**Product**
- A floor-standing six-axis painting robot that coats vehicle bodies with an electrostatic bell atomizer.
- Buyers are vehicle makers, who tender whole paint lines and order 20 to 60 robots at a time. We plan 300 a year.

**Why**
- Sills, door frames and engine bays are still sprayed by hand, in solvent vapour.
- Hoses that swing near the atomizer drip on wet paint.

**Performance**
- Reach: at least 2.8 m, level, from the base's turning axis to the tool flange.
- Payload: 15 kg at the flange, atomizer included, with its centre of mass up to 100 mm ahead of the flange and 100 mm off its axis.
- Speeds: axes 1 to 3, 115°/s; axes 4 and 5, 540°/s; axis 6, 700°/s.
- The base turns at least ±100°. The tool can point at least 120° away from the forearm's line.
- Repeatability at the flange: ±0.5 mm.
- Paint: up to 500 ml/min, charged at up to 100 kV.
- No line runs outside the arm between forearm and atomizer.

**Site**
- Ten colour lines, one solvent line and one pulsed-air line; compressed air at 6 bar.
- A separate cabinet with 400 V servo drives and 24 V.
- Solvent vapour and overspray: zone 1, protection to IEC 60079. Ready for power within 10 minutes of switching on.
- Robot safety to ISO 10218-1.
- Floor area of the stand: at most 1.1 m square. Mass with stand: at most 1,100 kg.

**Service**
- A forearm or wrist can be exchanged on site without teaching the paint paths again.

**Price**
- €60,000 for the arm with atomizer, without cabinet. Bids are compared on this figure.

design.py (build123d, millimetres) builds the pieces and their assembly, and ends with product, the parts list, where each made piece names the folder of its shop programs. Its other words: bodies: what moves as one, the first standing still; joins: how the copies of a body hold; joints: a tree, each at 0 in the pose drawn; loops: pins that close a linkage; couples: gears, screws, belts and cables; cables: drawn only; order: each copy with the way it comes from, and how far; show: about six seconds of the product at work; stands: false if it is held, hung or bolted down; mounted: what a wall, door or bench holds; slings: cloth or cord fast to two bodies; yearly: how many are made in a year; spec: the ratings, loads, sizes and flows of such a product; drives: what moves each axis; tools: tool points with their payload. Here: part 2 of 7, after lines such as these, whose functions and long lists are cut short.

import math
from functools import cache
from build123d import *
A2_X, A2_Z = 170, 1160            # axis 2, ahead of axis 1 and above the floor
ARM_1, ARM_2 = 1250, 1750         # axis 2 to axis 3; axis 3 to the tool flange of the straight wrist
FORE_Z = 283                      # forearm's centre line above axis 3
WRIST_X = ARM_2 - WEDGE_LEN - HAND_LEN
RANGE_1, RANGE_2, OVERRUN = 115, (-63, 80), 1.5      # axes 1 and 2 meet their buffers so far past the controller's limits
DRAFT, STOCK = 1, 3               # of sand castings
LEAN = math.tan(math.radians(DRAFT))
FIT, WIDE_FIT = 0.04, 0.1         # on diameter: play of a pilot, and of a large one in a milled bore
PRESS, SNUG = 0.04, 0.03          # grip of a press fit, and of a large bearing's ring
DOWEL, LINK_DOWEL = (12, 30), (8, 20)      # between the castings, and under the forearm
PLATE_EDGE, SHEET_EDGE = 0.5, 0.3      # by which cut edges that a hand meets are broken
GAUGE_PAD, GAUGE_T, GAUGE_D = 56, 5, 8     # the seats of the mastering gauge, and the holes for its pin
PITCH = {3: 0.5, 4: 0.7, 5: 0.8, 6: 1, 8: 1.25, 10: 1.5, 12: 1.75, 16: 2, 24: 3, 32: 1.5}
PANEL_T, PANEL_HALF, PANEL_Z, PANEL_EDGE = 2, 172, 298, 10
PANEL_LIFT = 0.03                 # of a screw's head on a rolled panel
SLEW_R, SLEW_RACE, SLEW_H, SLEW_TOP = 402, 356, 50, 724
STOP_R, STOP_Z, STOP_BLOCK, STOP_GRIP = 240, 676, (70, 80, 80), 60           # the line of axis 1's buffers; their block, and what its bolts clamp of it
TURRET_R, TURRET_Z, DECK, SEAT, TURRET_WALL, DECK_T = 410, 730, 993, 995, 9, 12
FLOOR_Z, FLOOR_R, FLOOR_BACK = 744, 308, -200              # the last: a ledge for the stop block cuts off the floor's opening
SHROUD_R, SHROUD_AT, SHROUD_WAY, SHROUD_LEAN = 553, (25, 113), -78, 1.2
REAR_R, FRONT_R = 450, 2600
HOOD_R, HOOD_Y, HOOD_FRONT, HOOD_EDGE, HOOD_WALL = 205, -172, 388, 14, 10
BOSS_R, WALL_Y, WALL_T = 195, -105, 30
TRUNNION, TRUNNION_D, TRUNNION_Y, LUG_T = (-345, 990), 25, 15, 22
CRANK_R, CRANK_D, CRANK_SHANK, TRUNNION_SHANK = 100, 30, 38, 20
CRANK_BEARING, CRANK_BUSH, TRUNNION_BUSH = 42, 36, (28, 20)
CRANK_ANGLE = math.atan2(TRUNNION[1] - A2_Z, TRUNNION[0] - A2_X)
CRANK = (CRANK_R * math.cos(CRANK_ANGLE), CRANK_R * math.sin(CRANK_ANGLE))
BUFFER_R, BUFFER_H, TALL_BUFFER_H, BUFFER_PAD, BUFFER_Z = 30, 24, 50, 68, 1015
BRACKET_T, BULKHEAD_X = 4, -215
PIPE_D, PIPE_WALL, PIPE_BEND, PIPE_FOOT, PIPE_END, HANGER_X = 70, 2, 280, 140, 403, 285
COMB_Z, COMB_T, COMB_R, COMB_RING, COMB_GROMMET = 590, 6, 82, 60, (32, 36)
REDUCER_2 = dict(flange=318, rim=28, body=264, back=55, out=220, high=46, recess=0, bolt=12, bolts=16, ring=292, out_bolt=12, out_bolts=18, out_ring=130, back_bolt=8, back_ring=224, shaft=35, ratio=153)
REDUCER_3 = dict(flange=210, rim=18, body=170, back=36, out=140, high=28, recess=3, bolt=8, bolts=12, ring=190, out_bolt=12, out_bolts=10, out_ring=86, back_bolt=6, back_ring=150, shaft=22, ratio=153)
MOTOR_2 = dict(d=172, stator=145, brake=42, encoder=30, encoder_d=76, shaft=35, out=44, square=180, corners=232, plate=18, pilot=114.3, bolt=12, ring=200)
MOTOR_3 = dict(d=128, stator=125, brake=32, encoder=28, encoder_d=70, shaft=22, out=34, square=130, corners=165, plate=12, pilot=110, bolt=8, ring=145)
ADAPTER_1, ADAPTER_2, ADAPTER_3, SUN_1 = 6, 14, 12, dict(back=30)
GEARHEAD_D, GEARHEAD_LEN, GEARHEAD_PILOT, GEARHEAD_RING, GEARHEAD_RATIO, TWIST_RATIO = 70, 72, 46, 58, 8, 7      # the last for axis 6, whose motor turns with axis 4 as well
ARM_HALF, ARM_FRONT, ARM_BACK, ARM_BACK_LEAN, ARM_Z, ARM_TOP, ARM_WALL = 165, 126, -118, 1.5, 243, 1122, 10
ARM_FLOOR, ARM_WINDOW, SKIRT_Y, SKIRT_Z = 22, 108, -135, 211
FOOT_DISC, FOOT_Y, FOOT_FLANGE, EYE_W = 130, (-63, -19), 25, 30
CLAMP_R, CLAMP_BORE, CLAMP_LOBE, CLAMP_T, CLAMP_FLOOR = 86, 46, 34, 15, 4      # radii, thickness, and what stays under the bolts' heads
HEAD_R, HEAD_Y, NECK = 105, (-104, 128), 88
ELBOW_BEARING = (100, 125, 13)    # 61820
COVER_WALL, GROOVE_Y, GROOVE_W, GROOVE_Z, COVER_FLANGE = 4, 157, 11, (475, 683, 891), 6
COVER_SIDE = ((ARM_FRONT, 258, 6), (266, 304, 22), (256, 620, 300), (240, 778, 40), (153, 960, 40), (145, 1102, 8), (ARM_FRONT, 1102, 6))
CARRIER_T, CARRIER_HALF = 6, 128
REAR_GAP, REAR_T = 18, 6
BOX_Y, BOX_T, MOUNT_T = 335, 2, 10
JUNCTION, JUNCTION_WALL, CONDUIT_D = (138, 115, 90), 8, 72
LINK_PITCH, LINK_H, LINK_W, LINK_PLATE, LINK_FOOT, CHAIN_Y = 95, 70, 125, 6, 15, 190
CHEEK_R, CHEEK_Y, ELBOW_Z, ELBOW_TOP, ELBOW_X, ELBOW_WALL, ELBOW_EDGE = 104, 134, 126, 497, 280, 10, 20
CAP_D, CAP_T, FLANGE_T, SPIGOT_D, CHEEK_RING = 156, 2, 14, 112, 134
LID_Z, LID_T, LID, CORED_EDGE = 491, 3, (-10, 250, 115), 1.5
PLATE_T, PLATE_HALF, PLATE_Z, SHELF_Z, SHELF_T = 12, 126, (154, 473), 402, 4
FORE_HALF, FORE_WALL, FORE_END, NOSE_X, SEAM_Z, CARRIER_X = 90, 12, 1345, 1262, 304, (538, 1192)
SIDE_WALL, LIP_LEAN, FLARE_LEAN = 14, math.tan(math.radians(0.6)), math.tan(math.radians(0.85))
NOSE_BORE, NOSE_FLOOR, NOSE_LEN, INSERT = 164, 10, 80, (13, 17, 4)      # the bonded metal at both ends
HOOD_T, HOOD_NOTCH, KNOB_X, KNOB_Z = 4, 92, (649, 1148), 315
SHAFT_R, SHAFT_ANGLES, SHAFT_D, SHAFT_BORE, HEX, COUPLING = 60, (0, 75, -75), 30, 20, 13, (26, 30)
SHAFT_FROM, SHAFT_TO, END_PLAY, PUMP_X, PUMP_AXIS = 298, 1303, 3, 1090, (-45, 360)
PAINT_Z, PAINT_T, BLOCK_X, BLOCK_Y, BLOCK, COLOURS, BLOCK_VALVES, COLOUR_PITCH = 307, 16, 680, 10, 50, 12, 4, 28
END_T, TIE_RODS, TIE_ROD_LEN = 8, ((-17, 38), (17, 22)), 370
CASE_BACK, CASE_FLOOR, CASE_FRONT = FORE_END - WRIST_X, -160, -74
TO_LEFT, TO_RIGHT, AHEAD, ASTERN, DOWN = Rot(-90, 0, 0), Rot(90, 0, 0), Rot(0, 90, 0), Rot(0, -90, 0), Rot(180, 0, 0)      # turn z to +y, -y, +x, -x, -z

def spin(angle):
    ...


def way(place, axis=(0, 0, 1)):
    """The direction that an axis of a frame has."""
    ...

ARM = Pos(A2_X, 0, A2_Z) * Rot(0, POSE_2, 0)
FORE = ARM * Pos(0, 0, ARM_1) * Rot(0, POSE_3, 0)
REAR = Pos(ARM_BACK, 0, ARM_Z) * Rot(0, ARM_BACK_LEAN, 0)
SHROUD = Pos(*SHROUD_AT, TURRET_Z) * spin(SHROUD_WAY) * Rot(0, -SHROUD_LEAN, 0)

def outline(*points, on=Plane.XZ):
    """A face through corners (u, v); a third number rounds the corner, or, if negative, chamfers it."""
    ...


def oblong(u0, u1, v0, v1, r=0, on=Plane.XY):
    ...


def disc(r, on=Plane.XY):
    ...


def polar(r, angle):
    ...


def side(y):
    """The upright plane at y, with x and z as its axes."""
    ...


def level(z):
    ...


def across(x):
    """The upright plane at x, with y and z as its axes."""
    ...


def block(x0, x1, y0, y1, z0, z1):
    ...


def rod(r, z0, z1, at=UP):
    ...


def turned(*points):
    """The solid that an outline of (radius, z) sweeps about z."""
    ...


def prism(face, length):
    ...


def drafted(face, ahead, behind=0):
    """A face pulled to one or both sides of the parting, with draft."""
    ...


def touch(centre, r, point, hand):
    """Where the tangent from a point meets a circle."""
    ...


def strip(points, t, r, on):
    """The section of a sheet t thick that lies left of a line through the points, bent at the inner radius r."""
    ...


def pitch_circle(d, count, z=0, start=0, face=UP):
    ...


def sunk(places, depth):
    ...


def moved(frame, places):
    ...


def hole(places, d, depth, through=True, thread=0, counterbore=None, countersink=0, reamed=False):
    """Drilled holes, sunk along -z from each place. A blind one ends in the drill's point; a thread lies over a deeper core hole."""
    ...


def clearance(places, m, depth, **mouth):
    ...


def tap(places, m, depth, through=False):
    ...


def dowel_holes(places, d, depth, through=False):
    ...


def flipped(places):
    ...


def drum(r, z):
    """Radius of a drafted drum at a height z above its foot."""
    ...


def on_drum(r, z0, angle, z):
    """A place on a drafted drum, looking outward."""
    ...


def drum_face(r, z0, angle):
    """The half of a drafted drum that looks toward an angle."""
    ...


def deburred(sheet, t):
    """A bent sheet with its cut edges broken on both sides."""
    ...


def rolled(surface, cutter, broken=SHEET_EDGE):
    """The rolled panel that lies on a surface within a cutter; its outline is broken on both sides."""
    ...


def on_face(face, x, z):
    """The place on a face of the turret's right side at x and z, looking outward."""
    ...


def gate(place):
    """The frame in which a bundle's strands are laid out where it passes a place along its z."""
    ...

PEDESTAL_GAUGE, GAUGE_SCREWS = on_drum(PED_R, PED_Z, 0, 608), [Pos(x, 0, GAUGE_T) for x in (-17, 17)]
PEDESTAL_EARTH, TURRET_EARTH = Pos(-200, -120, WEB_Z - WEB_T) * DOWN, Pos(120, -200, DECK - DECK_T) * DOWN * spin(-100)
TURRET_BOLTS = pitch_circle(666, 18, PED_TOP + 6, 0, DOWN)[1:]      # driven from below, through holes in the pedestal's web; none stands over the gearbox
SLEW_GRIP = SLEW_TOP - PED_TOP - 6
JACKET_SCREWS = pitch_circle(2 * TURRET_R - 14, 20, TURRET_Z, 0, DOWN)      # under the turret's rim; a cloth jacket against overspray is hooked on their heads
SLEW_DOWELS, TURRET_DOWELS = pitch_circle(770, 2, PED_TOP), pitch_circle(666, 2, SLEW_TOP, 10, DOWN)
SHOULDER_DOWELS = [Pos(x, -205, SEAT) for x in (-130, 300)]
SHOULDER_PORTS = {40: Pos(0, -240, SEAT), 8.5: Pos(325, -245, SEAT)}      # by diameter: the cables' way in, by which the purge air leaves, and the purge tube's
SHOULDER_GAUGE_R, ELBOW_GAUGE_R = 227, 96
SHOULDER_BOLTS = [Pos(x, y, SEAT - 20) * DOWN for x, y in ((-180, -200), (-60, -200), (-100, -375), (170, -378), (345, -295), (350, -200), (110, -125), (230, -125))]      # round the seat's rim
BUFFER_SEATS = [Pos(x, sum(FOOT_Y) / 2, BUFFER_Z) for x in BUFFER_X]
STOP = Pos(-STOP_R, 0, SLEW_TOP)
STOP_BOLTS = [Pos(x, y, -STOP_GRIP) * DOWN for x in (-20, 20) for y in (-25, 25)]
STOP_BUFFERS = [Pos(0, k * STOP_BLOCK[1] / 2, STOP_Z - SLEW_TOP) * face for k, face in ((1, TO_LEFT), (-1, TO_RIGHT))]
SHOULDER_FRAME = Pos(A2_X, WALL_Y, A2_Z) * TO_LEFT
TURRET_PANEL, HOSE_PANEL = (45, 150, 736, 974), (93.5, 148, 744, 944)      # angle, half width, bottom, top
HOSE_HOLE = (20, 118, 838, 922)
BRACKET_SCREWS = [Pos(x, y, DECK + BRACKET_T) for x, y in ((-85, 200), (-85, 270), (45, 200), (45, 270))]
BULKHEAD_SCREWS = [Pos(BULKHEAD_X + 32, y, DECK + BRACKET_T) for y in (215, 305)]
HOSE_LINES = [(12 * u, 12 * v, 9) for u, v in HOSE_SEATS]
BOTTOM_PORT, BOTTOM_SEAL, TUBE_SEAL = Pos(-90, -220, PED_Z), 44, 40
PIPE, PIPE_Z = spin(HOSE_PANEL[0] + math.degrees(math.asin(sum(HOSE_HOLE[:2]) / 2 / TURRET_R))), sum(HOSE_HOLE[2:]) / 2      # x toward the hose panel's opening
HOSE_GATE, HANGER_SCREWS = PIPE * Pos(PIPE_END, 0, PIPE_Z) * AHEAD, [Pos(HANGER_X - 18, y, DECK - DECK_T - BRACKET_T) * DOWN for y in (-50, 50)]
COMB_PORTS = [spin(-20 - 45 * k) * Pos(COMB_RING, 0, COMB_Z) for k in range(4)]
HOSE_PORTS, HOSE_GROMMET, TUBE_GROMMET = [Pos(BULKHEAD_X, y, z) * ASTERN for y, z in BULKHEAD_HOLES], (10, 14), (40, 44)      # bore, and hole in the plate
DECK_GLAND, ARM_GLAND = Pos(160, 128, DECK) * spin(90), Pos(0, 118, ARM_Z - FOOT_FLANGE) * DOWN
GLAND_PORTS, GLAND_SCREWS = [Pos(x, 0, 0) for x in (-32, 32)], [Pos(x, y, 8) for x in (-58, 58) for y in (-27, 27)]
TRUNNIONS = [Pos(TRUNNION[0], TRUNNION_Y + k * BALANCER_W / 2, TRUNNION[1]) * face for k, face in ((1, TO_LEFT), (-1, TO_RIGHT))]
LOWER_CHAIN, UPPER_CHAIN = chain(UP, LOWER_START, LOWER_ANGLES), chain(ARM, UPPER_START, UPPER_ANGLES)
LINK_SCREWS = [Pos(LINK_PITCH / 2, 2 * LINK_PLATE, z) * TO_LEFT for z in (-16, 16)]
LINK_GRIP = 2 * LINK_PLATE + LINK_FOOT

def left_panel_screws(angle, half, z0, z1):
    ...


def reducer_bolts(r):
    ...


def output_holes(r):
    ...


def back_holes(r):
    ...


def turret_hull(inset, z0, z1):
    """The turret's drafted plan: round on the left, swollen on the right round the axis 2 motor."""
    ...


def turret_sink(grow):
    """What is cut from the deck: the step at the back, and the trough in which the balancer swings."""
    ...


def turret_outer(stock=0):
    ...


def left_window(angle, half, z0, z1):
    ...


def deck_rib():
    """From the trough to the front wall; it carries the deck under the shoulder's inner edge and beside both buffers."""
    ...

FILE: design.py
@cache
def turret_room():
    with BuildPart() as room:
        add(turret_hull(TURRET_WALL, FLOOR_Z, DECK - DECK_T))
        add(turret_sink(DECK_T), mode=Mode.SUBTRACT)
        with Locations(*sunk(SHOULDER_BOLTS, 0)):
            add(turned((0, 0), (15, 0), (19, -10), (0, -10)), mode=Mode.SUBTRACT)
        add(deck_rib(), mode=Mode.SUBTRACT)
        add([rod(FLOOR_R, SLEW_TOP - 10, FLOOR_Z + 1) & block(FLOOR_BACK, 500, -500, 500, 0, DECK), left_window(*TURRET_PANEL), left_window(*HOSE_PANEL)])
        extrude(oblong(-80, 300, 770, 950, 25, side(-300)), 200)
    return room.part


@cache
def shroud_surfaces():
    return Face.revolve(Edge.make_line((SHROUD_R, 0, -50), (SHROUD_R, 0, 700)), 110, Axis.Z).moved(SHROUD * spin(-55)), Pos(REAR_R - TURRET_R, 0, 0) * drum_face(REAR_R, TURRET_Z, -130)


@cache
def shroud_screws():
    spots = [(-106, 748), (60, 748), (222, 748), (356, 748), (-106, 935), (352, 935), (-106, 1120), (346, 1130), (25, 1252), (178, 1331), (298, 1273)]
    return sunk([on_face(shroud_surfaces()[0], x, z) for x, z in spots], -PANEL_T - PANEL_LIFT)


@cache
def skirt_screws():
    return sunk([on_face(shroud_surfaces()[1], x, z) for x, z in ((-136, 756), (-136, 955), (-136, 1082), (-286, 756), (-286, 905))], -PANEL_T)


def make_turret():
    with BuildPart() as turret:
        add(turret_outer())
        add(turret_room(), mode=Mode.SUBTRACT)
        tap(sunk(TURRET_BOLTS, SLEW_GRIP), 12, FLOOR_Z - SLEW_TOP, True)
        dowel_holes(TURRET_DOWELS, DOWEL[0], FLOOR_Z - SLEW_TOP, True)
        dowel_holes(SHOULDER_DOWELS, DOWEL[0], SEAT - DECK + DECK_T, True)
        tap(JACKET_SCREWS, 6, 9.5)
        hole([on_drum(TURRET_R, TURRET_Z, 0, TURRET_Z + 24)], GAUGE_D, 4, False)      # axis 1 is at zero when this stands over the pedestal's gauge pad
        clearance([p * DOWN for p in sunk(SHOULDER_BOLTS, 20)], 12, 20)
        tap(sunk(BRACKET_SCREWS + BULKHEAD_SCREWS, BRACKET_T), 8, DECK_T, True)
        tap(sunk(moved(DECK_GLAND, GLAND_SCREWS), 8), 6, DECK_T, True)
        hole(moved(DECK_GLAND, GLAND_PORTS), 40, DECK_T)
        for size, port in SHOULDER_PORTS.items():
            hole([port], size, SEAT - DECK + DECK_T)
        tap(flipped(sunk(moved(PIPE, HANGER_SCREWS), BRACKET_T + DECK_T)), 8, DECK_T, True)
        tap(BUFFER_SEATS, 10, 18)
        tap(sunk(moved(STOP, STOP_BOLTS), STOP_GRIP), 12, FLOOR_Z - SLEW_TOP, True)
        tap(flipped(sunk([TURRET_EARTH], SEAT - DECK + DECK_T)), 6, SEAT - DECK + DECK_T, True)
        hole(sunk(TRUNNIONS, -LUG_T - 5), TRUNNION_BUSH[0], LUG_T + 2, reamed=True)
        panels = left_panel_screws(*TURRET_PANEL) + left_panel_screws(*HOSE_PANEL) + shroud_screws() + skirt_screws()
        tap([p for p in sunk(panels, PANEL_T) if p.position.Z < SEAT], 5, TURRET_WALL, True)
    return turret.part


def make_stop_block():
    """Hangs from the turret into the slewing ring, opposite the pinion, and carries both buffers of axis 1."""
    x, y, z = STOP_BLOCK
    with BuildPart() as stop:
        extrude(oblong(-x / 2, x / 2, -y / 2, y / 2), -z)
        clearance(sunk(STOP_BOLTS, STOP_GRIP - z), 12, z, counterbore=(20, z - STOP_GRIP))
        tap(STOP_BUFFERS, 10, 18)
    return stop.part


def hood_side(inset, y):
    """The shoulder hood from the side: a slope of 45 degrees, a crown about axis 2, a steep front."""
    r, centre, low = HOOD_R - inset, (A2_X, A2_Z), SEAT - 70
    rear, front = (A2_X - r * math.sqrt(2) - A2_Z + low, low), (HOOD_FRONT - inset + 7, low)
    with BuildSketch(side(y)) as view:
        with BuildLine():
            Polyline(touch(centre, r, rear, -1), rear, front, touch(centre, r, front, 1))
            ThreePointArc(touch(centre, r, front, 1), (A2_X, A2_Z + r), touch(centre, r, rear, -1))
        make_face()
    return (side(y) * view.sketch_local).face()


@cache
def hood_skin(wall):
    core = drafted(hood_side(HOOD_EDGE, HOOD_Y + 40), 400) & turret_hull(HOOD_EDGE, SEAT - 60, 1400)
    return core.solid().offset_3d([], HOOD_EDGE - wall, kind=Kind.ARC)


@cache
def shoulder_outer(stock=0):
    """The hood over the axis 2 motor, and the round boss that takes the reducer."""
    with BuildPart() as outer:
        add(hood_skin(0) & block(-500, 500, -500, HOOD_Y, 0, 1500))
        add(drafted(-disc(BOSS_R, Plane((A2_X, HOOD_Y, A2_Z), z_dir=(0, -1, 0))), WALL_Y + stock - HOOD_Y))
        add(drafted(outline((A2_X - 56, A2_Z + 170), (A2_X - 52, A2_Z + 236, 50), (A2_X + 52, A2_Z + 236, 50), (A2_X + 56, A2_Z + 170), on=side(HOOD_Y)), 10, 16))
        add(block(-600, 600, -600, 600, 800, SEAT - stock), mode=Mode.SUBTRACT)
    return outer.part


@cache
def shoulder_room(stock=0):
    with BuildPart() as room:
        add(hood_skin(HOOD_WALL) & block(-500, 500, -500, HOOD_Y - HOOD_WALL, SEAT + 20, 1500))
        add(rod(BOSS_R - 14, HOOD_Y - WALL_Y - 20, -WALL_T, SHOULDER_FRAME) & block(-500, 500, -500, 0, SEAT + 20, 1500))
        add(prism(hood_side(56, -260), 260) & block(-80, 500, -600, 0, SEAT + 32, 1500))
        add(rod((REDUCER_2["body"] + WIDE_FIT) / 2 - stock, -WALL_T - 1, 10, SHOULDER_FRAME))
    return room.part


def make_shoulder_housing():
    with BuildPart() as housing:
        add(shoulder_outer())
        add(shoulder_room(), mode=Mode.SUBTRACT)
        seats = sunk(moved(SHOULDER_FRAME, reducer_bolts(REDUCER_2)), REDUCER_2["rim"])
        tap([p for p in seats if p.position.Z > SEAT + 30], 12, WALL_T, True)
        tap([p for p in seats if p.position.Z < SEAT + 30], 12, 25)
        tap(sunk(SHOULDER_BOLTS[:6], 20), 12, 20, True)
        tap(sunk(SHOULDER_BOLTS[6:], 20), 12, 24)
        for size, port in SHOULDER_PORTS.items():
            hole([port * DOWN], size, 20)
        dowel_holes(flipped(SHOULDER_DOWELS), DOWEL[0], 20, True)
        hole([Pos(A2_X, HOOD_Y + 16, A2_Z + SHOULDER_GAUGE_R) * TO_LEFT], GAUGE_D, 26)      # the mastering pin of axis 2 goes through here into the upright arm's foot
        tap([p for p in sunk(shroud_screws() + skirt_screws(), PANEL_T) if p.position.Z > SEAT], 5, HOOD_WALL, True)
    return housing.part


def make_shroud_panel():
    with BuildPart() as panel:
        blank = outline((-118, TURRET_Z + 4, 6), (367, TURRET_Z + 4, 6), (350, 1400), (-118, 1400), on=side(-200))
        view, lower = blank & hood_side(21, -200), blank & oblong(-200, 400, 700, 1000, 0, side(-200))
        add(rolled(shroud_surfaces()[0], prism(view.face().fuse(lower.face()).clean().face(), 300), PLATE_EDGE))
        clearance(shroud_screws(), 5, PANEL_T)
    return panel.part


def make_skirt_panel():
    with BuildPart() as panel:
        add(rolled(shroud_surfaces()[1], prism(outline((-124, TURRET_Z + 4, 5), (-124, 1112, 5), (-296, 940, 10), (-296, TURRET_Z + 4, 5), on=side(-200)), 300)))
        clearance(skirt_screws(), 5, PANEL_T)
    return panel.part


def left_panel(angle, half, z0, z1, opening=None):
    face = oblong(-half, half, z0, z1, 12, Plane.YZ)
    with BuildPart() as panel:
        add(rolled(drum_face(TURRET_R, TURRET_Z, angle), spin(angle) * prism((face - oblong(*opening, 36, Plane.YZ)).face() if opening else face, 500)))
        clearance(left_panel_screws(angle, half, z0, z1), 5, PANEL_T)
    return panel.part


def make_turret_panel():
    return left_panel(*TURRET_PANEL)


def make_hose_panel():
    return left_panel(*HOSE_PANEL, HOSE_HOLE)


def make_panel_seal():
    """A rubber plate that grips each hose; it bends to the hose panel, whose edge lies in its groove, and its cuff is stretched over the hose pipe."""
    y0, y1, z0, z1 = HOSE_HOLE
    with BuildPart() as seal:
        revolve(outline(*[(drum(TURRET_R + out, z - TURRET_Z), z) for out, z in ((-2, z0 - 9), (6, z0 - 9), (6, z1 + 9), (-2, z1 + 9))]), Axis.Z)
        add(spin(HOSE_PANEL[0]) * prism(oblong(y0 - 2, y1 + 2, z0 - 2, z1 + 2, 38, Plane.YZ), 500), mode=Mode.INTERSECT)
        add(HOSE_GATE * turned((PIPE_D / 2 - 1, -14, -1.5), (PIPE_D / 2 + 3, -14), (PIPE_D / 2 + 3, 5), (PIPE_D / 2 - 1, 5)))
        add([make_hose_panel(), *[rod(d / 2, -20, 30, gate(HOSE_GATE) * Pos(u, v, 0)) for u, v, d in HOSE_LINES]], mode=Mode.SUBTRACT)
    return seal.part

def pipe_bend(angle):
    """The place on the hose pipe's centre line that lies an angle before the end of its bend."""
    return Pos(PIPE_BEND, 0, PIPE_Z - PIPE_BEND) * Rot(0, -angle, 0) * Pos(0, 0, PIPE_BEND) * AHEAD


def make_hose_pipe():
    """Walls the paint and solvent hoses off from the purged room. It turns with the turret, and a leak drips out of its open foot."""
    bend = [pipe_bend(angle).position for angle in (90, 45, 0)]
    with BuildPart() as pipe:
        with BuildLine() as line:
            Line((0, 0, PIPE_FOOT), bend[0])
            ThreePointArc(*bend)
            Line(bend[2], (PIPE_END, 0, PIPE_Z))
        sweep(disc(PIPE_D / 2, level(PIPE_FOOT)) - disc(PIPE_D / 2 - PIPE_WALL, level(PIPE_FOOT)), line.wire())
    return pipe.part


def make_pipe_hanger():
    """Welded round the hose pipe, and screwed under the deck."""
    top = DECK - DECK_T - BRACKET_T
    with BuildPart() as hanger:
        extrude(strip([(HANGER_X - 30, top), (HANGER_X, top), (HANGER_X, PIPE_Z - PIPE_D / 2 - 12)], BRACKET_T, BRACKET_T, Plane.XZ), 62, both=True)
        clearance(HANGER_SCREWS, 8, BRACKET_T)
        hole([Pos(HANGER_X, 0, PIPE_Z) * ASTERN], PIPE_D + 0.4, BRACKET_T)
    return hanger.part


def make_cable_comb():
    """Welded round the hose pipe, it carries every cable round with the turret: they twist below it, and above it stay clear of the slew pinion."""
    with BuildPart() as comb:
        extrude(disc(COMB_R, level(COMB_Z - COMB_T)), COMB_T)
        hole([Pos(0, 0, COMB_Z)], PIPE_D + 0.4, COMB_T)
        hole(COMB_PORTS, COMB_GROMMET[1], COMB_T)
    return comb.part


PIN_THREAD, PIN_RELIEF, CRANK_JOURNAL, TRUNNION_JOURNAL = 20, 4, EYE_W + 0.6, LUG_T + 7


def pin_stem(d, shank):
    """A fitted shank takes the pin's bending; the M16 stud behind it, set with thread locker, only keeps it in."""
    return [(0, -shank - PIN_THREAD), (8, -shank - PIN_THREAD, -1.5), (8, -shank - PIN_RELIEF), (6.5, -shank - PIN_RELIEF), (6.5, -shank), (d / 2 - FIT / 2, -shank, -1)]


def make_trunnion_pin():
    head = TRUNNION_JOURNAL
    with BuildPart() as pin:
        revolve(outline(*pin_stem(TRUNNION_D, TRUNNION_SHANK), (TRUNNION_D / 2 - FIT / 2, head), (21, head), (21, head + 10, -1.5), (0, head + 10)), Axis.Z)
        hole([Pos(x, 0, head + 10) for x in (-13, 13)], 5, 5, False)      # for a pin spanner
    return pin.part


def make_chain_bracket():
    y = CHAIN_Y - LINK_FOOT
    with BuildPart() as bracket:
        extrude(strip([(-100, DECK), (76, DECK), (76, 1095)], BRACKET_T, BRACKET_T, side(335)), 335 - y - 12)
        extrude(strip([(y - BRACKET_T, 1125), (y - BRACKET_T, DECK), (y + 20, DECK)], BRACKET_T, BRACKET_T, across(-70)), 95)
        clearance(BRACKET_SCREWS, 8, BRACKET_T)
        clearance(sunk(moved(LOWER_CHAIN[0], LINK_SCREWS), LINK_GRIP), 8, BRACKET_T)
    return bracket.part


def make_hose_bulkhead():
    with BuildPart() as bulkhead:
        extrude(strip([(BULKHEAD_X, 1175), (BULKHEAD_X, DECK), (BULKHEAD_X + 50, DECK)], BRACKET_T, BRACKET_T, side(320)), 120)
        clearance(BULKHEAD_SCREWS, 8, BRACKET_T)
        hole(HOSE_PORTS, HOSE_GROMMET[1], BRACKET_T)
        for k in range(6):
            extrude(oblong(205 + 20 * k, 215 + 20 * k, 1142, 1190, 4, across(BULKHEAD_X)), BRACKET_T, mode=Mode.SUBTRACT)
    return bulkhead.part


def motor_adapter(r, m, t):
    """Joins a servo motor to the back of its reducer."""
    outer, back = r["body"] / 2 - 1, -r["back"]
    with BuildPart() as adapter:
        revolve(outline((m["pilot"] / 2 + FIT / 2, back - t, -1.5), (outer, back - t, -0.5), (outer, back), (m["pilot"] / 2 + 8, back), (m["pilot"] / 2 + 8, back + 3, -0.5), (m["pilot"] / 2 + FIT / 2, back + 3, -0.5)), Axis.Z)
        clearance(sunk(back_holes(r), -t), r["back_bolt"], t)
        tap(pitch_circle(m["ring"], 4, back - t, 45, DOWN), m["bolt"], t, True)
    return adapter.part


def make_shoulder_adapter():
    return motor_adapter(REDUCER_2, MOTOR_2, ADAPTER_2)


def make_elbow_adapter():
    return motor_adapter(REDUCER_3, MOTOR_3, ADAPTER_3)


# ================================================================ arm 1
REDUCER_2_FRAME = Pos(0, WALL_Y, 0) * TO_LEFT
HEAD_FRAME = Pos(0, HEAD_Y[0], ARM_1) * TO_RIGHT
FOOT_SEAT = WALL_Y + REDUCER_2["high"]
FOOT_GRIP = FOOT_Y[1] - FOOT_SEAT
FOOT_BOLTS = sunk(moved(REDUCER_2_FRAME, output_holes(REDUCER_2)), -FOOT_GRIP)
ARM_EARTH = Pos(0, 40, ARM_Z + ARM_FLOOR) * spin(90)
FLANGE_BOLTS = [Pos(x, y, ARM_Z - FOOT_FLANGE) * DOWN for x in (-82, 82) for y in (20, 76, 132)]
FLOOR_BOLTS = [Pos(x, -84, ARM_Z + ARM_FLOOR) for x in (-82, 82)]      # over the reducer, they are driven from inside the arm
FOOT_DOWELS = [Pos(x, sum(FOOT_Y) / 2, ARM_Z) for x in (-90, 90)]
CRANK_PIN = Pos(CRANK[0], TRUNNION_Y - EYE_W / 2 - 0.3, CRANK[1]) * TO_LEFT
CRANK_RISE = CRANK_PIN.position.Y - FOOT_Y[1]      # of the crank's bush over the foot
COVER_SCREWS = [Pos(ARM_FRONT + COVER_FLANGE, k * GROOVE_Y, z) * AHEAD for k in (-1, 1) for z in GROOVE_Z]
CARRIER_Z, CARRIER_PORT_Z = (330, 945), 830
CARRIER_PORTS = [Pos(ARM_FRONT + CARRIER_T, y, CARRIER_PORT_Z) * AHEAD for y in (-55, 50)]
CARRIER_SCREWS = [Pos(ARM_FRONT + CARRIER_T, k * (ARM_WINDOW + 11), z) * AHEAD for k in (-1, 1) for z in (345, 540, 735, 930)]
CASCADE, AIR_VALVES = Pos(ARM_FRONT + CARRIER_T, -55, 575) * AHEAD, [Pos(ARM_FRONT + CARRIER_T, 50, z) * AHEAD for z in (420, 540, 660)]
CASCADE_SCREWS, PROPORTIONAL_SCREWS = [Pos(x, 0, -CARRIER_T) * DOWN for x in (-150, 150)], [Pos(x, 0, -CARRIER_T) * DOWN for x in (-28, 28)]
REAR_POSTS = [REAR * Pos(90 * LEAN, y, z) * ASTERN for y in (-90, 90) for z in (120, 810)]
ISLANDS = [REAR * Pos(90 * LEAN - REAR_GAP - REAR_T, y, 440) * ASTERN for y in (-45, 55)]
ISLAND_SCREWS = [Pos(x, 0, 10) for x in (-128, 128)]
TUBE_PORTS = [(y, z) for z in (150, 680) for y in (-55, 0, 55)]
WALL_PORTS = [REAR * Pos(abs(y) * LEAN, y, z) * ASTERN for y, z in TUBE_PORTS]
REAR_PORTS = [REAR * Pos(90 * LEAN - REAR_GAP - REAR_T, y, z) * ASTERN for y, z in TUBE_PORTS]
JUNCTION_1 = Pos(12, -ARM_HALF, 908) * TO_RIGHT * spin(90)
JUNCTION_2 = Pos(171, -ARM_HALF, 355) * TO_RIGHT * spin(-120)
JUNCTION_SCREWS = [Pos(i * (JUNCTION[0] / 2 - 13), k * (JUNCTION[1] / 2 - 13), -ARM_WALL) * DOWN for i in (-1, 1) for k in (-1, 1)]
JUNCTION_MOUTH = Pos(JUNCTION[0] / 2, 0, 46) * AHEAD
MOUTH_SCREWS = [Pos(x, y, 12) for x in (-32, 32) for y in (-32, 32)]
MOUNT_SCREWS = [Pos(x, ARM_HALF + MOUNT_T, z) * TO_LEFT for x in (-70, 70) for z in (700, 830)]
BOX_POSTS = [Pos(x, ARM_HALF + MOUNT_T, z) * TO_LEFT for x, z in ((10, 900), (15, 660), (-175, 750))]
HATCH, HATCH_SCREWS = (-100, -30, 275, 395), [Pos(x, ARM_HALF + PANEL_T, z) * TO_LEFT for x in (-92, -38) for z in (285, 385)]


def foot_ear(seat, height, angle):
    """On the web's edge; its face lies flat on a buffer when the arm stands at an angle."""
    top = (Pos(A2_X, 0, A2_Z) * Rot(0, angle, 0)).inverse() * seat * Pos(0, 0, height)
    inner, outer = ((top * Pos(k * math.copysign(BUFFER_R + 4, angle), 0, 0)).position for k in (-1, 1))
    root = math.copysign(FOOT_DISC - 18, angle)
    return outline((root, inner.Z - abs(inner.X - root)), (inner.X, inner.Z, 5), (outer.X, outer.Z, 5), (root, outer.Z + abs(outer.X - root) / 3), on=Plane.XY)


@cache
def foot_outer(stock=0):
    """A disc on the reducer's output, a web with an ear for each buffer, and a flange between two gussets."""
    parting, under = sum(FOOT_Y) / 2, ARM_Z - FOOT_FLANGE
    with BuildPart() as foot:
        with BuildSketch(side(parting)) as web:
            Circle(FOOT_DISC)
            Polygon((-FOOT_DISC, 0), (FOOT_DISC, 0), (ARM_FRONT - 3, under + 5), (ARM_BACK + 3, under + 5), align=None)
        ears = [foot_ear(BUFFER_SEATS[0], TALL_BUFFER_H, RANGE_2[0] - OVERRUN), foot_ear(BUFFER_SEATS[1], BUFFER_H, RANGE_2[1] + OVERRUN)]
        add([drafted((side(parting) * view).face(), parting - FOOT_Y[0] + stock, FOOT_Y[1] - parting + stock) for view in (web.sketch_local, *ears)])
        flange = drafted(oblong(ARM_BACK + 1, ARM_FRONT - 1, under - 4, ARM_Z + 7, 0, side(parting)), parting + 100, 160 - parting)
        add(flange if stock else flange & block(-200, 200, -200, 200, under, ARM_Z))
        for x in (ARM_BACK + 13, ARM_FRONT - 13):
            gusset = drafted(oblong(x - 9.5, x + 9.5, 40, under + 6, 0, side(parting)), 0, 200)
            add(gusset & prism(outline((parting, 50), (150, under + 3), (150, under + 10), (parting, under + 10), on=across(-200)), 400))
    return foot.part


def make_arm_foot():
    with BuildPart() as foot:
        add(foot_outer())
        add(rod((REDUCER_2["out"] + WIDE_FIT) / 2, 0, REDUCER_2["high"], REDUCER_2_FRAME), mode=Mode.SUBTRACT)
        clearance(FOOT_BOLTS, 12, FOOT_GRIP)
        hole(sunk([CRANK_PIN], CRANK_RISE), 16, FOOT_GRIP, True, PITCH[16], counterbore=(CRANK_BUSH, CRANK_SHANK - CRANK_RISE), reamed=True)
        clearance([p * DOWN for p in sunk(FLANGE_BOLTS, FOOT_FLANGE)], 12, FOOT_FLANGE)
        tap(sunk(FLOOR_BOLTS, ARM_FLOOR), 12, FOOT_FLANGE, True)
        dowel_holes(FOOT_DOWELS, DOWEL[0], DOWEL[1] / 2 + 1)
        dowel_holes([Pos(0, -100, SHOULDER_GAUGE_R) * TO_RIGHT], GAUGE_D, 16)
        hole([p * DOWN for p in sunk(moved(ARM_GLAND, GLAND_PORTS), FOOT_FLANGE)], 40, FOOT_FLANGE)
        tap([p * DOWN for p in sunk(moved(ARM_GLAND, GLAND_SCREWS), FOOT_FLANGE + 8)], 6, FOOT_FLANGE, True)
    return foot.part


def clamp_outline():
    """Round the reducer's bolts, with a lobe round the crank."""
    swing, centre = math.degrees(math.acos((CLAMP_R - CLAMP_LOBE) / CRANK_R)), Vector(CRANK_R, 0)
    near, far = [polar(CLAMP_R, k * swing) for k in (1, -1)], [centre + polar(CLAMP_LOBE, k * swing) for k in (1, -1)]
    with BuildSketch() as plan:
        with BuildLine():
            ThreePointArc(near[0], (-CLAMP_R, 0), near[1])
            Line(near[1], far[1])
            ThreePointArc(far[1], centre + (CLAMP_LOBE, 0), far[0])
            Line(far[0], near[0])
        make_face()
    return (side(FOOT_Y[1]) * (spin(math.degrees(CRANK_ANGLE)) * plan.sketch_local)).face()


def make_clamp_ring():
    """Spreads the preload of the reducer's bolts on the aluminium foot; its lobe takes the balancer's pull from the crank straight to those bolts."""
    with BuildPart() as ring:
        extrude(clamp_outline() - disc(CLAMP_BORE, side(FOOT_Y[1])), CLAMP_T, dir=(0, 1, 0))
        clearance(sunk(FOOT_BOLTS, -CLAMP_T), 12, CLAMP_T, counterbore=(19, CLAMP_T - CLAMP_FLOOR))
        hole(sunk([CRANK_PIN], CRANK_RISE - CLAMP_T), CRANK_BUSH, CLAMP_T, reamed=True)
    return ring.part


def make_crank_bush():
    """Pressed through the clamp ring into the foot before the bolts are drawn up, it gives the crank pin one steel bore."""
    seat, under = (CRANK_BUSH + PRESS) / 2, CLAMP_T - CRANK_RISE
    with BuildPart() as bush:
        revolve(outline((CRANK_D / 2, 0.3 - CRANK_SHANK), (seat, 0.3 - CRANK_SHANK, -1), (seat, under), (23, under), (23, 0, -0.5), (CRANK_D / 2, 0, -0.5)), Axis.Z)
    return bush.part


def make_crank_pin():
    """Takes the balancer's eye."""
    head = CRANK_JOURNAL
    with BuildPart() as pin:
        revolve(outline(*pin_stem(CRANK_D, CRANK_SHANK), (CRANK_D / 2 - FIT / 2, head), (24, head), (24, head + 10, -1.5), (0, head + 10)), Axis.Z)
        hole([Pos(x, 0, head + 10) for x in (-15, 15)], 5, 5, False)      # for a pin spanner
    return pin.part


def arm_back(z):
    return ARM_BACK + (z - ARM_Z) * math.tan(math.radians(ARM_BACK_LEAN))


@cache
def arm_outer(stock=0):
    """A box that tapers to the head; front and foot are cored off it."""
    with BuildPart() as arm:
        add(drafted(outline((arm_back(180), 180), (ARM_FRONT + 35, 180), (ARM_FRONT + 35, ARM_TOP), (arm_back(ARM_TOP), ARM_TOP, 14), on=side(0)), ARM_HALF, ARM_HALF))
        fillet(arm.edges().filter_by(lambda e: abs(e.center().Y) > ARM_HALF - 1 and e.center().X < 100 and e.center().Z > 190), 8)
        with BuildSketch(side(0)) as head:
            with Locations((0, ARM_1)):
                Circle(HEAD_R + 2)
            Polygon((-NECK, ARM_TOP - 8), (NECK, ARM_TOP - 8), (NECK + 8, ARM_1 - 20), (-NECK - 8, ARM_1 - 20), align=None)
        add(drafted((side(0) * head.sketch_local).face(), stock - HEAD_Y[0], HEAD_Y[1] + stock))
    return arm.part


def arm_cutaway(stock=0):
    """The flat front and the foot, where a skirt on the right closes round the shoulder's boss."""
    foot = [block(-200, 200, SKIRT_Y, 200, 0, ARM_Z - stock), block(-200, 200, SKIRT_Y, SKIRT_Y + 24, 0, ARM_Z + 2), block(-200, 200, -200, 0, 0, SKIRT_Z), rod(ARM_Z - 1, 130, 200, TO_RIGHT)]
    return block(ARM_FRONT, 200, -200, 200, 0, 1200).fuse(*foot).solid()


@cache
def arm_room(stock=0):
    top, floor, half = ARM_TOP - ARM_WALL - 2, ARM_Z + ARM_FLOOR, ARM_HALF - ARM_WALL
    with BuildPart() as room:
        add(drafted(outline((arm_back(floor) + ARM_WALL, floor - 5), (ARM_FRONT, floor - 5), (ARM_FRONT, top + 5), (arm_back(top) + ARM_WALL, top + 5), on=side(0)), half, half))
        add(block(-200, ARM_FRONT - ARM_WALL, -200, 200, floor, top), mode=Mode.INTERSECT)
        fillet(room.edges().filter_by(lambda e: e.bounding_box().size.Y > 1 or abs(e.center().Y) > 1), 10)
        extrude(oblong(-ARM_WINDOW, ARM_WINDOW, 300, 1070, 25, across(ARM_FRONT - 20)), 30)
        extrude(oblong(12 - NECK, NECK - 12, top - 10, ARM_1, 0, side(HEAD_Y[1] - 24)), HEAD_Y[1] - HEAD_Y[0] - 48)
        add(rod(NECK, HEAD_Y[0] - HEAD_Y[1] + 24, -24, HEAD_FRAME))
        add(rod((REDUCER_3["body"] + WIDE_FIT) / 2 - stock, -30, 10, HEAD_FRAME))
        add(rod(59, 90, HEAD_Y[1] + 10, Pos(0, 0, ARM_1) * TO_LEFT))
        extrude(oblong(HATCH[0] + 18, HATCH[1] - 18, HATCH[2] + 18, HATCH[3] - 18, 10, side(ARM_HALF + 1)), 20)
    return room.part


def make_arm_body():
    with BuildPart() as arm:
        add(arm_outer())
        add([arm_cutaway(), arm_room(), rod((ELBOW_BEARING[1] - SNUG) / 2, HEAD_Y[1] - 15, HEAD_Y[1] + 1, Pos(0, 0, ARM_1) * TO_LEFT)], mode=Mode.SUBTRACT)
        tap(sunk(FLANGE_BOLTS, FOOT_FLANGE), 12, ARM_FLOOR, True)
        clearance(flipped(sunk(FLOOR_BOLTS, ARM_FLOOR)), 12, ARM_FLOOR)
        dowel_holes(flipped(FOOT_DOWELS), DOWEL[0], ARM_FLOOR, True)
        dowel_holes([Pos(0, HEAD_Y[1], ARM_1 + ELBOW_GAUGE_R) * TO_LEFT], GAUGE_D, 12)
        tap([p * DOWN for p in sunk([ARM_EARTH], ARM_FLOOR)], 6, ARM_FLOOR, True)
        hole(sunk(moved(ARM_GLAND, GLAND_PORTS), FOOT_FLANGE), 40, ARM_FLOOR)
        tap(sunk(moved(HEAD_FRAME, reducer_bolts(REDUCER_3)), REDUCER_3["rim"]), 8, 16)
        tap(sunk(COVER_SCREWS, COVER_FLANGE), 5, 12)
        tap(sunk(CARRIER_SCREWS, CARRIER_T), 6, ARM_WALL, True)
        tap(REAR_POSTS, 8, ARM_WALL + 1, True)
        hole([REAR * Pos(0, y, z) * ASTERN for y, z in TUBE_PORTS], TUBE_SEAL, ARM_WALL + 2)
        clearance([p * DOWN for p in sunk(moved(JUNCTION_1, JUNCTION_SCREWS), ARM_WALL)], 6, ARM_WALL)
        hole([JUNCTION_1], 50, ARM_WALL)
        tap(sunk(MOUNT_SCREWS, MOUNT_T), 8, ARM_WALL, True)
        tap(sunk(HATCH_SCREWS, PANEL_T), 5, ARM_WALL, True)
    return arm.part


def make_arm_hatch():
    with BuildPart() as hatch:
        extrude(oblong(*HATCH, 6, side(ARM_HALF + PANEL_T)), PANEL_T)
        clearance(HATCH_SCREWS, 5, PANEL_T)
    return hatch.part


@cache
def cover_skin(wall):
    """The faceted front cover, with a groove to each screw; with a wall, the room inside it."""
    with BuildPart() as cover:
        profile = outline(*[(x, z, r) for x, z, r in COVER_SIDE], on=side(0))
        extrude(Face(profile.outer_wire().offset_2d(-wall)) if wall else profile, ARM_HALF - wall, both=True)
        edges = cover.edges().filter_by(lambda e: abs(e.center().Y) > ARM_HALF - wall - 0.1)
        fillet(edges, 5.5 - wall)
        for p in COVER_SCREWS:
            y, z, k = p.position.Y, p.position.Z, math.copysign(1, p.position.Y)
            r, mouth = GROOVE_W / 2 + wall, 4 - wall * math.tan(math.pi / 8)
            flank = [(-r, r, r - 0.1), (mouth, r, 0), (mouth + 20, r + 20, 0)]
            groove = [(y + k * u, z + hand * v, round_) for hand in (1, -1) for u, v, round_ in flank[::hand]]
            extrude(outline(*groove, on=across(ARM_FRONT + (COVER_FLANGE if not wall else 0))), 200, mode=Mode.SUBTRACT)
    return cover.part


COVER_OPENING = (-CARRIER_HALF - 4, CARRIER_HALF + 4, 285, 1078)


def make_arm_cover():
    with BuildPart() as cover:
        add(cover_skin(0))
        add(cover_skin(COVER_WALL), mode=Mode.SUBTRACT)
        extrude(oblong(*COVER_OPENING, 12, across(ARM_FRONT - 1)), COVER_WALL + 1.5, mode=Mode.SUBTRACT)
        clearance([p * DOWN for p in sunk(COVER_SCREWS, COVER_FLANGE)], 5, COVER_FLANGE)
    return cover.part


def make_valve_carrier():
    with BuildPart() as carrier:
        extrude(oblong(-CARRIER_HALF, CARRIER_HALF, *CARRIER_Z, 8, across(ARM_FRONT)), CARRIER_T)
        clearance(CARRIER_SCREWS + moved(CASCADE, CASCADE_SCREWS), 6, CARRIER_T)
        clearance([p * s for p in AIR_VALVES for s in PROPORTIONAL_SCREWS], 6, CARRIER_T)
        hole(CARRIER_PORTS, TUBE_GROMMET[1], CARRIER_T)
    return carrier.part


def make_rear_plate():
    x = 90 * LEAN - REAR_GAP - REAR_T
    with BuildPart() as plate:
        add(REAR * prism(oblong(-130, 130, 85, 847, 8, across(x)), REAR_T))
        clearance(sunk(REAR_POSTS, -REAR_GAP - REAR_T), 8, REAR_T)
        tap(sunk([p * s for p in ISLANDS for s in ISLAND_SCREWS], 10), 6, REAR_T, True)
        hole(REAR_PORTS, TUBE_GROMMET[1], REAR_T)
    return plate.part


def arm_link_holes():
    return sunk([ARM.inverse() * link * s for link in (LOWER_CHAIN[-1], UPPER_CHAIN[0]) for s in LINK_SCREWS], LINK_GRIP)


def make_chain_mount():
    with BuildPart() as mount:
        extrude(outline((-110, 548, 8), (0, 548, 8), (88, 630, 8), (88, 930, 8), (-60, 930, 8), (-80, 965, 8), (-150, 965, 8), (-192, 800, 8), (-192, 700, 8), on=side(ARM_HALF + MOUNT_T)), MOUNT_T)
        clearance(MOUNT_SCREWS, 8, MOUNT_T)
        tap(arm_link_holes() + BOX_POSTS, 8, MOUNT_T, True)
    return mount.part


def box_cover_bent():
    inner = BOX_Y - BOX_T
    with BuildPart() as cover:
        extrude(strip([(-250, 205), (-250, inner), (28, inner), (94, ARM_HALF + 4)], BOX_T, 3, level(545)), 415)
        extrude(outline((-260, 700), (-200, 700, 3), (-192, 545), (-115, 548), (14, 630), (110, 630), (110, 960), (-260, 960), on=side(BOX_Y + 10)), 200, mode=Mode.INTERSECT)
        clearance(sunk(BOX_POSTS, ARM_HALF + MOUNT_T - BOX_Y), 8, BOX_T)
    return cover.part


def make_box_cover():
    return deburred(box_cover_bent(), BOX_T)


@cache
def junction_outer(stock=0):
    x, y, z = JUNCTION
    with BuildPart() as outer:
        add(drafted(outline((-x / 2, -y / 2, 22), (x / 2 + 5, -y / 2, 12), (x / 2 + 5, y / 2, 12), (-x / 2, y / 2, 22), on=level(-stock)), z + stock))
        fillet(outer.faces().sort_by(Axis.Z)[-1].edges(), 4)
        if not stock:
            add(block(x / 2, x, -y, y, -1, z + 1), mode=Mode.SUBTRACT)
    return outer.part


@cache
def junction_room():
    x, y, z = (v - JUNCTION_WALL for v in (JUNCTION[0] / 2, JUNCTION[1] / 2, JUNCTION[2]))
    with BuildPart() as room:
        corner = [(x, y - 14, 4), (x - 14, y - 14, 6), (x - 14, y, 4)]
        plan = [(i * u, k * v, r) for i, k, hand in ((1, 1, 1), (-1, 1, -1), (-1, -1, 1), (1, -1, -1)) for u, v, r in corner[::hand]]
        add(drafted(outline(*plan, on=level(-STOCK)), z + STOCK))
    return room.part


def make_junction_housing():
    with BuildPart() as housing:
        add(junction_outer())
        add(junction_room(), mode=Mode.SUBTRACT)
        tap(sunk(JUNCTION_SCREWS, ARM_WALL), 6, 12)
        hole([JUNCTION_MOUTH], 50, JUNCTION_WALL + 2)
        tap(sunk(moved(JUNCTION_MOUTH, MOUTH_SCREWS), 12), 5, JUNCTION_WALL + 2, True)
    return housing.part


# ================================================================ arm 2
CHEEKS = [Pos(0, k * ARM_HALF, 0) * face * spin(90 * k) for k, face in ((-1, TO_RIGHT), (1, TO_LEFT))]      # z = 0 on each cheek's outside
CHEEK_SCREWS, RIM_SCREWS = pitch_circle(CHEEK_RING, 15, -CAP_T - 8.5, 12), pitch_circle(CAP_D - 14, 3)
DRIVE_SEAT = REDUCER_3["high"] - REDUCER_3["recess"] - HEAD_Y[0] - ARM_HALF
DRIVE_BOLTS = pitch_circle(REDUCER_3["out_ring"], REDUCER_3["out_bolts"], -CAP_T - 13)
LID_SCREWS = [Pos(x, k * (LID[2] - 10), LID_Z + LID_T) for k in (-1, 1) for x in (LID[0] + 12, (LID[0] + LID[1]) / 2, LID[1] - 12)]
BULKHEAD_T = 14
PLATE_SCREWS = [Pos(ELBOW_X + PLATE_T, k * (PLATE_HALF - 9), z) * AHEAD for k in (-1, 1) for z in (175, 320, 455)]
FORE_BOLTS = [Pos(ELBOW_X - BULKHEAD_T, k * 138, z) * ASTERN for k in (-1, 1) for z in (170, 245, 320, 395)]
FORE_DOWELS = [Pos(ELBOW_X, k * 138, 207) * AHEAD for k in (-1, 1)]
ELBOW_GAUGES = [Pos(x, -ARM_HALF, z) * TO_RIGHT * spin(-120) for x, z in ((-32, 270), (105, 418))]
ELBOW_EARTH = Pos(ELBOW_X - BULKHEAD_T, -142, 430) * ASTERN * spin(180)
SHAFT_AXES = [(SHAFT_R * math.sin(math.radians(a)), FORE_Z - SHAFT_R * math.cos(math.radians(a))) for a in SHAFT_ANGLES] + [PUMP_AXIS]
GEARHEADS = [Pos(ELBOW_X, y, z) * AHEAD for y, z in SHAFT_AXES]
GEARHEAD_SCREWS = pitch_circle(GEARHEAD_RING, 4, PLATE_T, 45)
PLATE_PORTS, PLATE_SEALS = [Pos(ELBOW_X + PLATE_T, y, 355) * AHEAD for y in (28, 78)], (36, 25)
PURGE_PORT, PURGE_OUTLET, FLOW_PORT = Pos(ELBOW_X, -80, 200) * ASTERN, Pos(ELBOW_X, 78, 202) * ASTERN, Pos(0, 0, 56)      # the outlet lies across the room from the conduit
SHELF_SCREWS = [Pos(ELBOW_X - SHELF_T, y, SHELF_Z + 30) * ASTERN for y in (-80, 0, 80)]
BANKS = [Pos(160, y, SHELF_Z + SHELF_T) for y in (-74, -24)]
BANK_SCREWS = [Pos(x, 0, 8) for x in (-76, 76)]
BOARD, BOARD_T, BOARD_AT, BOARD_LIFT = (90, 60), 1.6, Pos(150, 55, SHELF_Z + SHELF_T), 8
BUS_PLUG, BANK_PLUGS = (34, 0), ((-23, -21), (9, -21))
BOARD_HOLES = [Pos(x, y, 0) for x in (-40, 40) for y in (-25, 25)]
PAD_SCREWS = [Pos(x, ARM_HALF + MOUNT_T, z) * TO_LEFT for x in (196, 246) for z in (190, 228)]
TRAY_Z, TRAY_T = 306, 4
TRAY_SCREWS = [Pos(x, ARM_HALF + MOUNT_T + TRAY_T, 268) * TO_LEFT for x in (196, 246)]
WRIST_BOLTS = [spin(k * a) * Pos(68, 0, CASE_BACK - NOSE_FLOOR) * DOWN for k in (-1, 1) for a in (23, 52, 110, 155)]
IN_FORE = Pos(WRIST_X, 0, FORE_Z) * AHEAD
KNOBS = [Pos(x, k * FORE_HALF, KNOB_Z) * face for k, face in ((-1, TO_RIGHT), (1, TO_LEFT)) for x in KNOB_X]
LIP_Y, LIP_ROW = FORE_HALF - HOOD_T - 0.8, (*range(700, 1090, 60), 1180)
LIP_SEAT, CARRIER_Y = LIP_Y - (KNOB_Z - FORE_Z) * LIP_LEAN, FORE_HALF - SIDE_WALL + 0.23      # the drafted lip, outside and inside, at the height of its screws
LIP_SCREWS = [Pos(x, k * LIP_SEAT, KNOB_Z) * face for k, face, row in ((-1, TO_RIGHT, LIP_ROW), (1, TO_LEFT, (550, 600, *LIP_ROW))) for x in row]
PAINT_TOP = PAINT_Z + PAINT_T
BLOCK_LEN, CHANNEL_Z, PORT_DEPTH, SEAT_DEPTH, FITTING_LEN = BLOCK_VALVES * COLOUR_PITCH, 20, 17, 23, 14
BLOCKS = [Pos(BLOCK_X + BLOCK_LEN * k, BLOCK_Y, PAINT_TOP) for k in range(COLOURS // BLOCK_VALVES)]
BLOCK_PORTS, BLOCK_FEET = [Pos(COLOUR_PITCH * (k + 0.5), 0, BLOCK) for k in range(BLOCK_VALVES)], [Pos(COLOUR_PITCH, -16, 0) * DOWN, Pos(BLOCK_LEN - COLOUR_PITCH, -16, 0) * DOWN]
BLOCK_INLET, BLOCK_OUTLET = Pos(0, 0, CHANNEL_Z) * ASTERN, Pos(BLOCK_LEN, 0, CHANNEL_Z) * AHEAD
BLOCK_ENDS, END_PORT = [BLOCKS[0] * Pos(-END_T, 0, 0), BLOCKS[-1] * Pos(BLOCK_LEN, 0, 0)], Pos(END_T, 0, CHANNEL_Z) * AHEAD
ROD_HOLES = [Pos(0, y, z) * ASTERN for y, z in TIE_RODS]
SIDE_PORT = Pos(0, BLOCK / 2, -PORT_DEPTH) * TO_LEFT      # from the seat of each valve's head
SIDE_ELBOW = SIDE_PORT * spin(-120)                       # it looks up and back

VALVE_PLACES, BLOCK_SCREWS = [b * p for b in BLOCKS for p in BLOCK_PORTS], sunk([b * p for b in BLOCKS for p in BLOCK_FEET], -PAINT_T)
PUMP = Pos(PUMP_X, *PUMP_AXIS) * ASTERN
PUMP_SCREWS = [Pos(PUMP_X + x, PUMP_AXIS[0] + y, PAINT_Z) * DOWN for x in (12, 44) for y in (-20, 20)]
PUMP_SENSOR = Pos(30, 0, -44) * AHEAD
RESISTOR_LEN, WELL_DEPTH, WELL_Z = 370, 150, 26
RESISTOR, RESISTOR_SCREWS = Pos(725, 63, PAINT_TOP), [Pos(x, 0, -PAINT_T) * DOWN for x in (-50, 125)]


def elbow_side(front):
    crook, rear = (158, ELBOW_Z), (-118, 215)
    nose = touch((0, 0), CHEEK_R, crook, -1)
    with BuildSketch(side(0)) as view:
        Circle(CHEEK_R)
        add(outline(touch((0, 0), CHEEK_R, rear, 1), (0, 0), nose, (*crook, 12), (front, ELBOW_Z), (front, ELBOW_TOP), (-84, ELBOW_TOP, 56), (*rear, 900), on=Plane.XY))
    return (side(0) * view.sketch_local).face()


@cache
def elbow_outer(stock=0):
    """Box and both cheeks as one outline, rounded along its sides; the fork is cored out of it."""
    with BuildPart() as outer:
        add(drafted(elbow_side(ELBOW_X + 5), ARM_HALF, ARM_HALF))
        fillet(outer.edges().filter_by(lambda e: abs(e.center().Y) > ARM_HALF - 0.1 and e.center().X < ELBOW_X - 5), ELBOW_EDGE)
        add(block(ELBOW_X + stock, 400, -200, 200, 0, 600), mode=Mode.SUBTRACT)
    return outer.part


@cache
def elbow_room(stock=0):
    """The motor room with its two openings, the fork, and the cheeks' bores."""
    floor, roof, front = ELBOW_Z + ELBOW_WALL + 3, LID_Z - 9, ELBOW_X - BULKHEAD_T
    half, vault = ARM_HALF - ELBOW_WALL, ELBOW_TOP - ELBOW_WALL
    crowns = ((-half, 0), (0, half * LEAN), (half, 0))      # the back, and the roof behind the lid, follow the outside's draft, which keeps their wall even
    with BuildPart() as room:
        loft([outline((-100 - out, floor, 6), (front, floor, 6), (front, roof, 6), (LID[0] - 6, roof, 6), (LID[0] - 16, vault + out, 6),
                      (-73 - out, vault + out, 44), (-105 - out, 215, 600), on=side(y)) for y, out in crowns], ruled=True)
        fillet(room.edges().filter_by(lambda e: abs(e.center().Y) > half - 0.1), 4)
        extrude(oblong(18 - PLATE_HALF, PLATE_HALF - 18, PLATE_Z[0] + 18, PLATE_Z[1] - 18, 12, across(front - 5)), 40)
        extrude(oblong(LID[0] + 22, LID[1] - 22, 20 - LID[2], LID[2] - 20, 15, level(roof - 5)), 40)
        extrude(oblong(LID[0] - 1, LID[1] + 1, -LID[2] - 1, LID[2] + 1, 13, level(LID_Z)), 30)
        extrude(outline((-150, -150), (170, -150), (170, ELBOW_Z - 8), (150, ELBOW_Z + 3), (-150, ELBOW_Z + 3)), CHEEK_Y, both=True)
        add(rod((SPIGOT_D + WIDE_FIT) / 2 - stock, -ARM_HALF - 1, ARM_HALF + 1, TO_LEFT))
    return room.part


@cache
def driver_ports():
    """Plugged holes in the elbow's back, through which the forearm's screws are driven."""
    return [Pos(min((point for point, _ in elbow_outer().find_intersection_points(Axis(p.position, way(p)))), key=lambda point: point.X)) * ASTERN for p in FORE_BOLTS]


def elbow_casting(stock=0):
    """The core rounds the edges of the fork and of the lid's recess, where a hand meets them."""
    with BuildPart() as casting:
        add(elbow_outer(stock))
        add(elbow_room(stock), mode=Mode.SUBTRACT)
        mouths = new_edges(elbow_outer(stock), elbow_room(stock), combined=casting.part)
        fillet(mouths.filter_by(lambda e: e.center().X < ELBOW_X - BULKHEAD_T and abs(e.center().Y) < ARM_HALF - 1), CORED_EDGE)
    return casting.part


def make_elbow_housing():
    with BuildPart() as elbow:
        add(elbow_casting())
        add([rod(CAP_D / 2, -CAP_T - FLANGE_T, 1, cheek) for cheek in CHEEKS], mode=Mode.SUBTRACT)
        tap(sunk([cheek * p for cheek in CHEEKS for p in CHEEK_SCREWS], FLANGE_T - 8.5), 8, ARM_HALF - CHEEK_Y - CAP_T - FLANGE_T, True)
        tap(sunk(LID_SCREWS, LID_T), 5, 9, True)
        tap(sunk(PLATE_SCREWS, PLATE_T), 8, BULKHEAD_T, True)
        tap([p * DOWN for p in sunk([ELBOW_EARTH], BULKHEAD_T)], 6, BULKHEAD_T, True)
        clearance([p * DOWN for p in sunk(FORE_BOLTS, BULKHEAD_T)], 8, BULKHEAD_T)
        dowel_holes(FORE_DOWELS, LINK_DOWEL[0], BULKHEAD_T, True)
        tap(driver_ports(), 16, 14, True)
        chamfer([min(elbow.edges(Select.NEW), key=lambda e: (e.center(CenterOf.MASS) - port.position).length) for port in driver_ports()], PLATE_EDGE)
        tap(sunk([g * p for g in ELBOW_GAUGES for p in GAUGE_SCREWS], GAUGE_T), 4, ELBOW_WALL, True)
        dowel_holes([Pos(0, ARM_HALF, ELBOW_GAUGE_R) * TO_LEFT], GAUGE_D, ARM_HALF - CHEEK_Y, True)      # the mastering pin of axis 3 goes through here into the arm's head
        clearance([p * DOWN for p in sunk(moved(JUNCTION_2, JUNCTION_SCREWS), ARM_WALL)], 6, ELBOW_WALL)
        hole([JUNCTION_2], 50, ELBOW_WALL)
        tap(sunk(PAD_SCREWS, MOUNT_T), 8, ELBOW_WALL, True)
    return elbow.part


def cheek_flange(end):
    """From the inner end of the spigot round the flange that lies in a cheek."""
    under = -CAP_T - FLANGE_T
    return [(SPIGOT_D / 2, end, -0.5), (SPIGOT_D / 2, under), (CAP_D / 2 - 0.5, under, -0.5), (CAP_D / 2 - 0.5, -CAP_T, -0.5), (0, -CAP_T)]


def make_drive_flange():
    """Carries the axis 3 reducer's torque into the right cheek."""
    with BuildPart() as flange:
        revolve(outline((0, DRIVE_SEAT), *cheek_flange(DRIVE_SEAT)), Axis.Z)
        clearance(sunk(CHEEK_SCREWS, -8.5), 8, FLANGE_T, counterbore=(15, 8.5))
        clearance(sunk(DRIVE_BOLTS, -13), 12, -CAP_T - DRIVE_SEAT, counterbore=(20, 13))
        tap(sunk(RIM_SCREWS, CAP_T), 4, 8)
    return flange.part


def make_elbow_journal():
    """The left cheek's journal, hollow for the motor's encoder; it floats in its bearing, since the reducer locates the fork."""
    race, seat, width = HEAD_Y[1] - ARM_HALF - 1, (ELBOW_BEARING[0] - FIT / 2) / 2, ELBOW_BEARING[2] + 1
    with BuildPart() as journal:
        revolve(outline((0, -CAP_T - 16), (41, -CAP_T - 16), (41, race - width, -1), (seat, race - width, -1), (seat, race), (53, race), (53, race + 3), *cheek_flange(race + 3)), Axis.Z)
        clearance(sunk(CHEEK_SCREWS, -8.5), 8, FLANGE_T, counterbore=(15, 8.5))
        tap(sunk(RIM_SCREWS, CAP_T), 4, 8)
    return journal.part


def make_cheek_cap():
    with BuildPart() as cap:
        extrude(disc(CAP_D / 2 - 0.6, level(-CAP_T)), CAP_T)
        clearance(RIM_SCREWS, 4, CAP_T)
    return cap.part


def make_elbow_lid():
    with BuildPart() as lid:
        extrude(oblong(LID[0], LID[1], -LID[2], LID[2], 12, level(LID_Z)), LID_T)
        clearance(LID_SCREWS, 5, LID_T)
    return lid.part


def make_motor_plate():
    with BuildPart() as plate:
        extrude(oblong(-PLATE_HALF, PLATE_HALF, *PLATE_Z, 10, across(ELBOW_X)), PLATE_T)
        clearance(PLATE_SCREWS, 8, PLATE_T)
        add([rod(GEARHEAD_PILOT / 2 + FIT / 2, 0, PLATE_T, g) for g in GEARHEADS], mode=Mode.SUBTRACT)
        clearance([g * p for g in GEARHEADS for p in GEARHEAD_SCREWS], 5, PLATE_T)
        tap(sunk(SHELF_SCREWS, SHELF_T), 6, PLATE_T, True)
        for port, size in zip(PLATE_PORTS, PLATE_SEALS):
            hole([port], size, PLATE_T)
        tap([PURGE_PORT], 12, PLATE_T, True)
        tap([PURGE_OUTLET], 32, PLATE_T, True)
    return plate.part


def make_valve_shelf():
    with BuildPart() as shelf:
        extrude(strip([(65, SHELF_Z), (ELBOW_X, SHELF_Z), (ELBOW_X, SHELF_Z + 45)], SHELF_T, 4, Plane.XZ), 100, both=True)
        clearance(SHELF_SCREWS, 6, SHELF_T)
        tap(sunk([b * p for b in BANKS for p in BANK_SCREWS], 8), 4, SHELF_T, True)
        tap(moved(BOARD_AT, BOARD_HOLES), 3, SHELF_T, True)
    return shelf.part


def make_valve_board():
    """Sixteen low-side drivers for the two banks of pilot valves."""
    with BuildPart() as board:
        extrude(oblong(-BOARD[0] / 2, BOARD[0] / 2, -BOARD[1] / 2, BOARD[1] / 2), BOARD_T)
        hole(sunk(BOARD_HOLES, -BOARD_T), 3.2, BOARD_T)
    return board.part


def make_chain_pad():
    with BuildPart() as pad:
        extrude(oblong(180, 274, 174, 380, 6, side(ARM_HALF + MOUNT_T)), MOUNT_T)
        clearance(PAD_SCREWS, 8, MOUNT_T)
        tap(sunk([FORE.inverse() * UPPER_CHAIN[-1] * s for s in LINK_SCREWS], LINK_GRIP) + sunk(TRAY_SCREWS, TRAY_T), 8, MOUNT_T, True)
    return pad.part


def make_chain_tray():
    y = ARM_HALF + MOUNT_T
    with BuildPart() as tray:
        extrude(strip([(50, TRAY_Z - 70), (140, TRAY_Z - TRAY_T), (274, TRAY_Z - TRAY_T)], TRAY_T, 6, side(CHAIN_Y + LINK_W + 5)), LINK_W + 5)
        extrude(strip([(y + TRAY_T, 250), (y + TRAY_T, TRAY_Z - TRAY_T), (y + 30, TRAY_Z - TRAY_T)], TRAY_T, 6, across(180)), 94)
        clearance(TRAY_SCREWS, 8, TRAY_T)
    return tray.part
